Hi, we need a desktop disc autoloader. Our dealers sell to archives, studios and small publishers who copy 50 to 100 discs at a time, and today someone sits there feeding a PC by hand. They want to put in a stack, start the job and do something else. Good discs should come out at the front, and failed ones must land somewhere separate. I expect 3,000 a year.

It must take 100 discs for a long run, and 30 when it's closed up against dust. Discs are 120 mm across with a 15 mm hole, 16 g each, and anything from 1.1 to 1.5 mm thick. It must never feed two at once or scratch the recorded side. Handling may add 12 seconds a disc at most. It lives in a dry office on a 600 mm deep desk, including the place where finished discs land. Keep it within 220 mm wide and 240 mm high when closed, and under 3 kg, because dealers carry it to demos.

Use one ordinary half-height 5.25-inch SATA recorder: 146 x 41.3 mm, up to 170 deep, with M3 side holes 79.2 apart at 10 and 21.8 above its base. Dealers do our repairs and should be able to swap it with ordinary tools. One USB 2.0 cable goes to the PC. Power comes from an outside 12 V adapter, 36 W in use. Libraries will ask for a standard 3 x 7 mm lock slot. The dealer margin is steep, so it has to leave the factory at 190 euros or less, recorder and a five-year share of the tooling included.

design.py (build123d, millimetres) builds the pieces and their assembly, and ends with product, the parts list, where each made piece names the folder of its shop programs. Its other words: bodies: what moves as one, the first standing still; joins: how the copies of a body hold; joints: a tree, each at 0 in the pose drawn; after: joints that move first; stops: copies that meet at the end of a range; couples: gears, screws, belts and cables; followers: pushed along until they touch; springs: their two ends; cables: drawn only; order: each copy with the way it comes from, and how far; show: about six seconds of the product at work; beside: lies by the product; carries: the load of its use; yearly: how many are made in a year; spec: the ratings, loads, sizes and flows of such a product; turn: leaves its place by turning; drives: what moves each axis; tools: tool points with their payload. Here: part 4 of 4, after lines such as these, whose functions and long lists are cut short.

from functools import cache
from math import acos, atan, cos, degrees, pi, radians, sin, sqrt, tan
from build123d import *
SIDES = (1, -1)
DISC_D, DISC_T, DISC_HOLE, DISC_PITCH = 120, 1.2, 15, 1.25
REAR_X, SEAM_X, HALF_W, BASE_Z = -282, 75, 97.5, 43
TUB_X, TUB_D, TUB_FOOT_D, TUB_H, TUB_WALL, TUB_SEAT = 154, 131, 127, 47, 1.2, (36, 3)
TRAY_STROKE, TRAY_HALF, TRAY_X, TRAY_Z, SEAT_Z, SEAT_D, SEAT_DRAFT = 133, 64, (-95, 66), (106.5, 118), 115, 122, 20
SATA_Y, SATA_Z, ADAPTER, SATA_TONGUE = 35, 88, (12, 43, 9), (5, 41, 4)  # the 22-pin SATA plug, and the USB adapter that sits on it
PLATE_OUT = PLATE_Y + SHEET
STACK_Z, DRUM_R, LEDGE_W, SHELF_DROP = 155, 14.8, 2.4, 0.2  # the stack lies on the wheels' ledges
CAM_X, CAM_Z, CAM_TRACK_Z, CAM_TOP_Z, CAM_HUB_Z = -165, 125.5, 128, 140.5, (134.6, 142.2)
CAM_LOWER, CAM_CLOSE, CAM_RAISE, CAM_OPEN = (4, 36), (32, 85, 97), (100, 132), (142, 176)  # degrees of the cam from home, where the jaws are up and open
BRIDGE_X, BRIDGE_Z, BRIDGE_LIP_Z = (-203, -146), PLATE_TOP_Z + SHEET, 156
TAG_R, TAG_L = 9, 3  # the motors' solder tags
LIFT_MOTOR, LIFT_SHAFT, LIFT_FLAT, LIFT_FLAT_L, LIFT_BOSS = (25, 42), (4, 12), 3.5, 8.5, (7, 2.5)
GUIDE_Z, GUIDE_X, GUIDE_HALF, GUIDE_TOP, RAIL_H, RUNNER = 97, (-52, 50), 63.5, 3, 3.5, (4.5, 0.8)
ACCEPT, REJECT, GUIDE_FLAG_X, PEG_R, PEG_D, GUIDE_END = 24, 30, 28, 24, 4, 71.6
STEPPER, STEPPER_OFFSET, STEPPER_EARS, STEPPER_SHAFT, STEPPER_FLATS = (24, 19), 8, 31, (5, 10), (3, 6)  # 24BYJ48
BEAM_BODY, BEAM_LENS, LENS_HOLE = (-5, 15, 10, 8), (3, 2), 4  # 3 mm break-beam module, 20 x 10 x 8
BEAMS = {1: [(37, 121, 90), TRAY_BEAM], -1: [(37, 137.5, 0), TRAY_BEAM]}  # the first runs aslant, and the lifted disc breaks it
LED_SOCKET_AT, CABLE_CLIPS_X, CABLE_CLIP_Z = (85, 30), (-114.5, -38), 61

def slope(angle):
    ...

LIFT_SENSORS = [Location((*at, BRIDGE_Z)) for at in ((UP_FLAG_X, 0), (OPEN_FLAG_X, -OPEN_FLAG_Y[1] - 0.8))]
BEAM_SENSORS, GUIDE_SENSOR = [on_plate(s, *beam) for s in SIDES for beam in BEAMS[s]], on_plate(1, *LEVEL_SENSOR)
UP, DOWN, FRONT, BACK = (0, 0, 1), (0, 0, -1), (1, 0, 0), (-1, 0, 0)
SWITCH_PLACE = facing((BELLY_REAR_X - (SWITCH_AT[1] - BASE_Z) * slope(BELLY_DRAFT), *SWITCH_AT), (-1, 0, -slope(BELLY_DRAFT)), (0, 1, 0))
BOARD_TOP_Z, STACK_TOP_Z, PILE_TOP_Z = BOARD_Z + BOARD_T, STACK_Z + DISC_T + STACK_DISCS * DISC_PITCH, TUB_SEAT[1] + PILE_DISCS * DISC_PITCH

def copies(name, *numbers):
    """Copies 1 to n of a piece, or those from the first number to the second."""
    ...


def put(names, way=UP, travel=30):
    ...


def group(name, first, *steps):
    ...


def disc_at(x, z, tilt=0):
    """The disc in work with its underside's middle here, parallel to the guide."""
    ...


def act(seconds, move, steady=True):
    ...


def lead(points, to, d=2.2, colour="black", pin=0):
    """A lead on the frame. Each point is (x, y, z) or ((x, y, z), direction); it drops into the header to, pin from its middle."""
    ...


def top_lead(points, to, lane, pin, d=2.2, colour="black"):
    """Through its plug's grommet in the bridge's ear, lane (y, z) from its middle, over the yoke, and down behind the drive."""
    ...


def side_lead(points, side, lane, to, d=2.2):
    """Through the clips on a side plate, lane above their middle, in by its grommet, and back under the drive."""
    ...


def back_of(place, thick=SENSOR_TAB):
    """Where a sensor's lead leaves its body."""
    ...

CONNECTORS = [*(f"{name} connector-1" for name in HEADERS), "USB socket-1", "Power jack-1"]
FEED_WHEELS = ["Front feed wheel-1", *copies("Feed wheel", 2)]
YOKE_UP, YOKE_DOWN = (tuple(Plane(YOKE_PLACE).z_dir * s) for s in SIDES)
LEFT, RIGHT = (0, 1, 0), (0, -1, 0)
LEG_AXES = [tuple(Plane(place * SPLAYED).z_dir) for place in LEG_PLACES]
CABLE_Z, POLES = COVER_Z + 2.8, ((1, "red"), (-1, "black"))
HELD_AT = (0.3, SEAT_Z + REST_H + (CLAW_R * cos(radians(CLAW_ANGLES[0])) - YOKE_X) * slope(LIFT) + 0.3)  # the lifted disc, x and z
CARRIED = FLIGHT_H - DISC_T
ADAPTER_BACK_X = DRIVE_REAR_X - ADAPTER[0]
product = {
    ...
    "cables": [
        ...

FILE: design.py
        top_lead([back_of(LIFT_SENSORS[0])], "Lifter", (0, -2.8), 4),
        top_lead([back_of(LIFT_SENSORS[1]), ((-183, -36, 164), LEFT), ((-188, -14, 166.6), (-0.3, 1, 0))], "Lifter", (-2.6, 0.6), 1),
        *(top_lead([((CAM_X, s * TAG_R, BRIDGE_Z + LIFT_MOTOR[1] + TAG_L), UP), ((-173, 6 * s, 196), BACK), ((-186, 1.5 + s, 182), DOWN)], "Lifter",
                   (1.5 + 0.7 * s, 2), s - 3, 1.2, colour) for s, colour in POLES),
        side_lead([((-7, -PLATE_OUT - 9, GUIDE_Z - STEPPER_OFFSET - 13.5), BACK)], -1, 2.3, "Stepper", 3),
        side_lead([back_of(GUIDE_SENSOR), ((22, 86, 86), (-0.5, 0, -1)), ((-6, 80, 63.7), BACK)], 1, 2.7, "Left side"),
        *(side_lead([back_of(place, BEAM_BODY[3]), ((x, s * 89, z - 7), DOWN), ((x - 1, s * 87, 80), DOWN), ((x - 24, s * 80, CABLE_CLIP_Z + lane), BACK)],
                    s, lane, to)
          for s, to, places in ((1, "Left side", BEAM_SENSORS[:2]), (-1, "Right side", BEAM_SENSORS[2:]))
          for place, (x, z, _), lane in zip(places, BEAMS[s], (-0.4, -2.7))),
        lead([((ADAPTER_BACK_X, 16.5, SATA_Z), BACK), ((-255, 15, 79), DOWN), ((-246, 14, 70), FRONT), ((-209, 2, 70.6), FRONT), ((-200, 11, 70.6), LEFT),
              ((-209, 20, 70.6), BACK)], "Drive data", 3),
        *(lead([((ADAPTER_BACK_X, 50 + 1.6 * k, SATA_Z), BACK), ((-251, 50 + 1.6 * k, 83), DOWN), ((-246, 50 + 1.6 * k, 78), FRONT), ((-190, 46 + 2.5 * k, 79), FRONT),
                ((-185, 46 + 2.5 * k, 74), DOWN), *(((x, 46 + 2.5 * k, 69), BACK) for x in (-190, -212))], "Drive power", 1.5, colour, 2.5 * k)
          for k, colour in ((-1.5, "yellow"), (-0.5, "black"), (0.5, "black"), (1.5, "red"))),
        *(lead([(tuple((SWITCH_PLACE * Location((s * 3.5, 0, -17))).position), FRONT), ((-232, 26 + 3 * s, 79.5), (1, -0.3, 0)),  # slack to draw the switch out
                ((-207, 21 + 2 * s, 77), FRONT), ((-199.5 - 2 * s, 28.5, 77), LEFT), *(((x, 36 - 2 * s, 76), BACK) for x in (-207, -234))], "Switch", 1.6, "red", -2 * s)
          for s in SIDES),
    ],
    "order": [
        group("left side", "Left plate-1", put(copies("Top nut", 4), DOWN, 5), put(copies("Foot nut", 2), UP, 4),
              put([*copies("Side nut", 2), "Bush-1", "Bush-3"], RIGHT, 20),
              put(["Slot sensor-4", *copies("Beam sensor", 2), *copies("Cable clip", 2)], LEFT, 15), put([*copies("Sensor screw", 2), "Sensor rivet-3"], LEFT, 15)),
        group("right side", "Right plate-1", put(copies("Top nut", 5, 8), DOWN, 5), put(copies("Foot nut", 3, 4), UP, 4),
              put([*copies("Side nut", 3, 6), "Bush-2"], LEFT, 20),
              put(["Stepper-1", "Stepper shaft-1"], RIGHT, 20), put([*copies("Beam sensor", 3, 4), *copies("Cable clip", 3, 4)], RIGHT, 15),
              put([*copies("Sensor screw", 3, 4), *copies("Stepper screw", 2)], RIGHT, 25)),
        group("yoke", "Yoke-1", put("Pivot pin-1", LEFT, 15), put("Pivot pin-2", RIGHT, 15)),
        group("guide", "Guide-1", put("Pivot pin-3", LEFT, 15)),
        group("left arm", "Left arm-1", put("Jaw-1", YOKE_DOWN, 10), put(copies("Jaw screw", 2), YOKE_DOWN)),
        group("right arm", "Right arm-1", put("Jaw-2", YOKE_DOWN, 10), put(copies("Jaw screw", 3, 4), YOKE_DOWN)),
        group("cam drive", "Bridge-1", put(["Lift motor-1", "Lift motor shaft-1"]),
              put(copies("Motor screw", 3, 4), DOWN, 15), put("Lift cam-1", DOWN, 15), put("Push-on ring-2", DOWN, 15)),
        group("feed drive", "Motor bracket-1", put(["Feed motor-1", "Feed motor shaft-1"], LEFT), put(copies("Motor screw", 2), RIGHT),
              put("Worm-1", RIGHT, 15)),
        group("LED board", "LED board-1", put("LED connector-1", UP, 5)),
        group("cover", "Feeder cover-1", put("Beam sensor-5", LEFT, 20), put("Hopper sensor screw-1", LEFT, 20), put("Beam sensor-6", RIGHT, 20),
              put("Hopper sensor screw-2", RIGHT, 20), put(copies("Cable clip", 5, 6), DOWN, 20), put(copies("Cable clip", 7, 8), UP, 10)),
        group("feeder", "Feeder plate-1", put(copies("Gear pin", 4)), put(copies("Thrust washer", 5)), put("@feed drive"), put("Ring gear-1"),
              put(copies("Bracket screw", 2), UP, 35), put([*FEED_WHEELS, "Idler-1"]), put("Idler pin-1"), put("Worm wheel-1"), put("@cover"),
              put(copies("Cover screw", 4), UP, 15), put("Slot sensor-1", UP, 15), put("@LED board", UP, 15),
              put(["Feeder sensor screw-1", *copies("LED board screw", 2)], UP, 15)),
        group("chassis", ["Drive case-1", "Drive tray-1"], put("@right side", RIGHT), put("@yoke", LEFT, 160), put("@guide", LEFT, 160), put("@left side", LEFT),
              put("Push-on ring-1", LEFT, 10), put("@left arm", YOKE_UP, 40), put("@right arm", YOKE_UP, 40), put(copies("Arm washer", 2), YOKE_UP),
              put(copies("Arm screw", 2), YOKE_UP), put("Grip spring-1"), {"put": ["@cam drive"], "path": [[60, 0, 0], [0, 0, 40]]},
              put("@feeder", UP, 60), put([*copies("Feeder screw", 4), *copies("Bridge screw", 4)], UP, 40),
              put(copies("Drive screw", 2), LEFT, 10), put(copies("Drive screw", 3, 4), RIGHT, 10),
              put(copies("Slot sensor", 2, 3)), put(copies("Sensor rivet", 2)), put("Return spring-1"),
              put("Grommet-1", LEFT, 10), put("Grommet-2", RIGHT, 10), put(copies("Grommet", 3, 4), FRONT, 10)),
        group("main board", "Main board-1", put(CONNECTORS, UP, 15)),
        group("fascia", "Fascia-1", {"put": ["Light pipe-1"], "path": [[0, 0, -10], [-30, 0, 0]]}),
        group("hood", "Upper shell-1", put("@fascia", FRONT), put(copies("Fascia screw", 4), BACK, 15)),
        group("lid", "Lid-1", put("Label-1", FRONT)),
        *(group(f"leg {k + 1}", f"Leg-{k + 1}", put(f"Foot pad-{k + 1}", [-v for v in LEG_AXES[k]], 10)) for k in range(4)),
        {"put": ["Lower shell-1"]},
        put(copies("Bumper", 4), DOWN, 10),
        *(step for k in range(4) for step in (put(f"@leg {k + 1}", [-v for v in LEG_AXES[k]], 10), put(f"Leg screw-{k + 1}", LEG_AXES[k], 20))),
        put("Exit chute-1", UP, 130), put(copies("Chute screw", 2), DOWN, 15),
        {"put": ["@main board"], "path": [[12, 0, 0], [0, 0, 130]]}, put(copies("Main board screw", 4), UP, 15), put("Power switch-1", BACK, 40),
        put("@chassis", UP, 130), put(copies("Chassis screw", 4), DOWN, 15), {"put": ["SATA adapter-1"], "path": [[-13, 0, 0], [0, 0, 90]]},
        put("Deck-1", UP, 40), put("Deck label-1"), put(copies("Guide post", 3), UP, 40), put(copies("Post screw", 3), UP, 45),
        {"put": ["@hood"], "path": [[0, 0, 18], [13, 0, 0], [0, 0, 160]]}, put(copies("Shell screw", 4), DOWN, 130),
        put("@lid", UP, 30), put("Hinge pin-1", RIGHT, 25), put("Hinge pin-2", LEFT, 25),
        put(copies("Extension rod", 3), UP, 20), put("Disc-3", UP, 150), put("Disc stack-1", UP, 150), put("Disc-1", UP, 50),
        put("Mat-1", DOWN, 15), put("Tub-1", (0.3, 0, 1), 60), put("Disc pile-1", UP, 60), put("Disc-2", UP, 40),
    ],
    "show": [
        # Load: the bottom disc is pushed forward and back, the flights take the stack, and the disc falls onto the tray. The stack stays level
        act(0.8, {"tray": TRAY_STROKE}, False),
        *(act(seconds, {"feed": turn, "stack": rise} | disc_at(x, STACK_Z)) for seconds, turn, rise, x in (
            (0.03, 5, 0, 0), (0.08, 28, 0, 1.4), (0.07, 48, CARRIED, 2.5), (0.13, 88, CARRIED, 2.4), (0.22, 155, CARRIED, -2.2), (0.12, 190, CARRIED, -2.2),
            (0.13, 228, CARRIED, 0), (0.1, 258, CARRIED, 0))),
        act(0.15, {"feed": 272} | disc_at(0, SEAT_Z)), act(0.17, {"feed": 325}), act(0.09, {"feed": 352, "stack": -DISC_T}), act(0.03, {"feed": 360}),
        # Record
        act(0.8, {"tray": 0} | disc_at(-TRAY_STROKE, SEAT_Z), False), act(0.8, {"tray": TRAY_STROKE} | disc_at(0, SEAT_Z), False),
        # Unload: the jaws sink, close and rise, hold the disc while the tray shuts, and drop it onto the guide
        act(0.6, {"lift cam": CAM_RAISE[0] + 6}), act(0.2, {"lift cam": CAM_RAISE[1]} | disc_at(*HELD_AT)), act(0.8, {"lift cam": CAM_OPEN[0], "tray": 0}),
        act(0.1, {"lift cam": CAM_OPEN[0] + 18}), act(0.15, {"lift cam": 180} | disc_at(0, GUIDE_Z + GUIDE_TOP)),
        # Accept: down the chute into the tub
        act(0.5, {"guide": ACCEPT}, False),
        *(act(0.15, disc_at(*at)) for at in ((62, GUIDE_Z + GUIDE_TOP + 0.6 - 62 * slope(ACCEPT), ACCEPT), (112, 53, 21), (142, 50, 12), (TUB_X, TUB_H + 1), (TUB_X, PILE_TOP_Z + DISC_T))),
    ],
    "carries": [{"on": FEED_WHEELS, "newtons": 16}],
    "spec": {"size": [None, 2 * HALF_W, None], "grams": 2700, "volts": 12, "watts": 36},
}
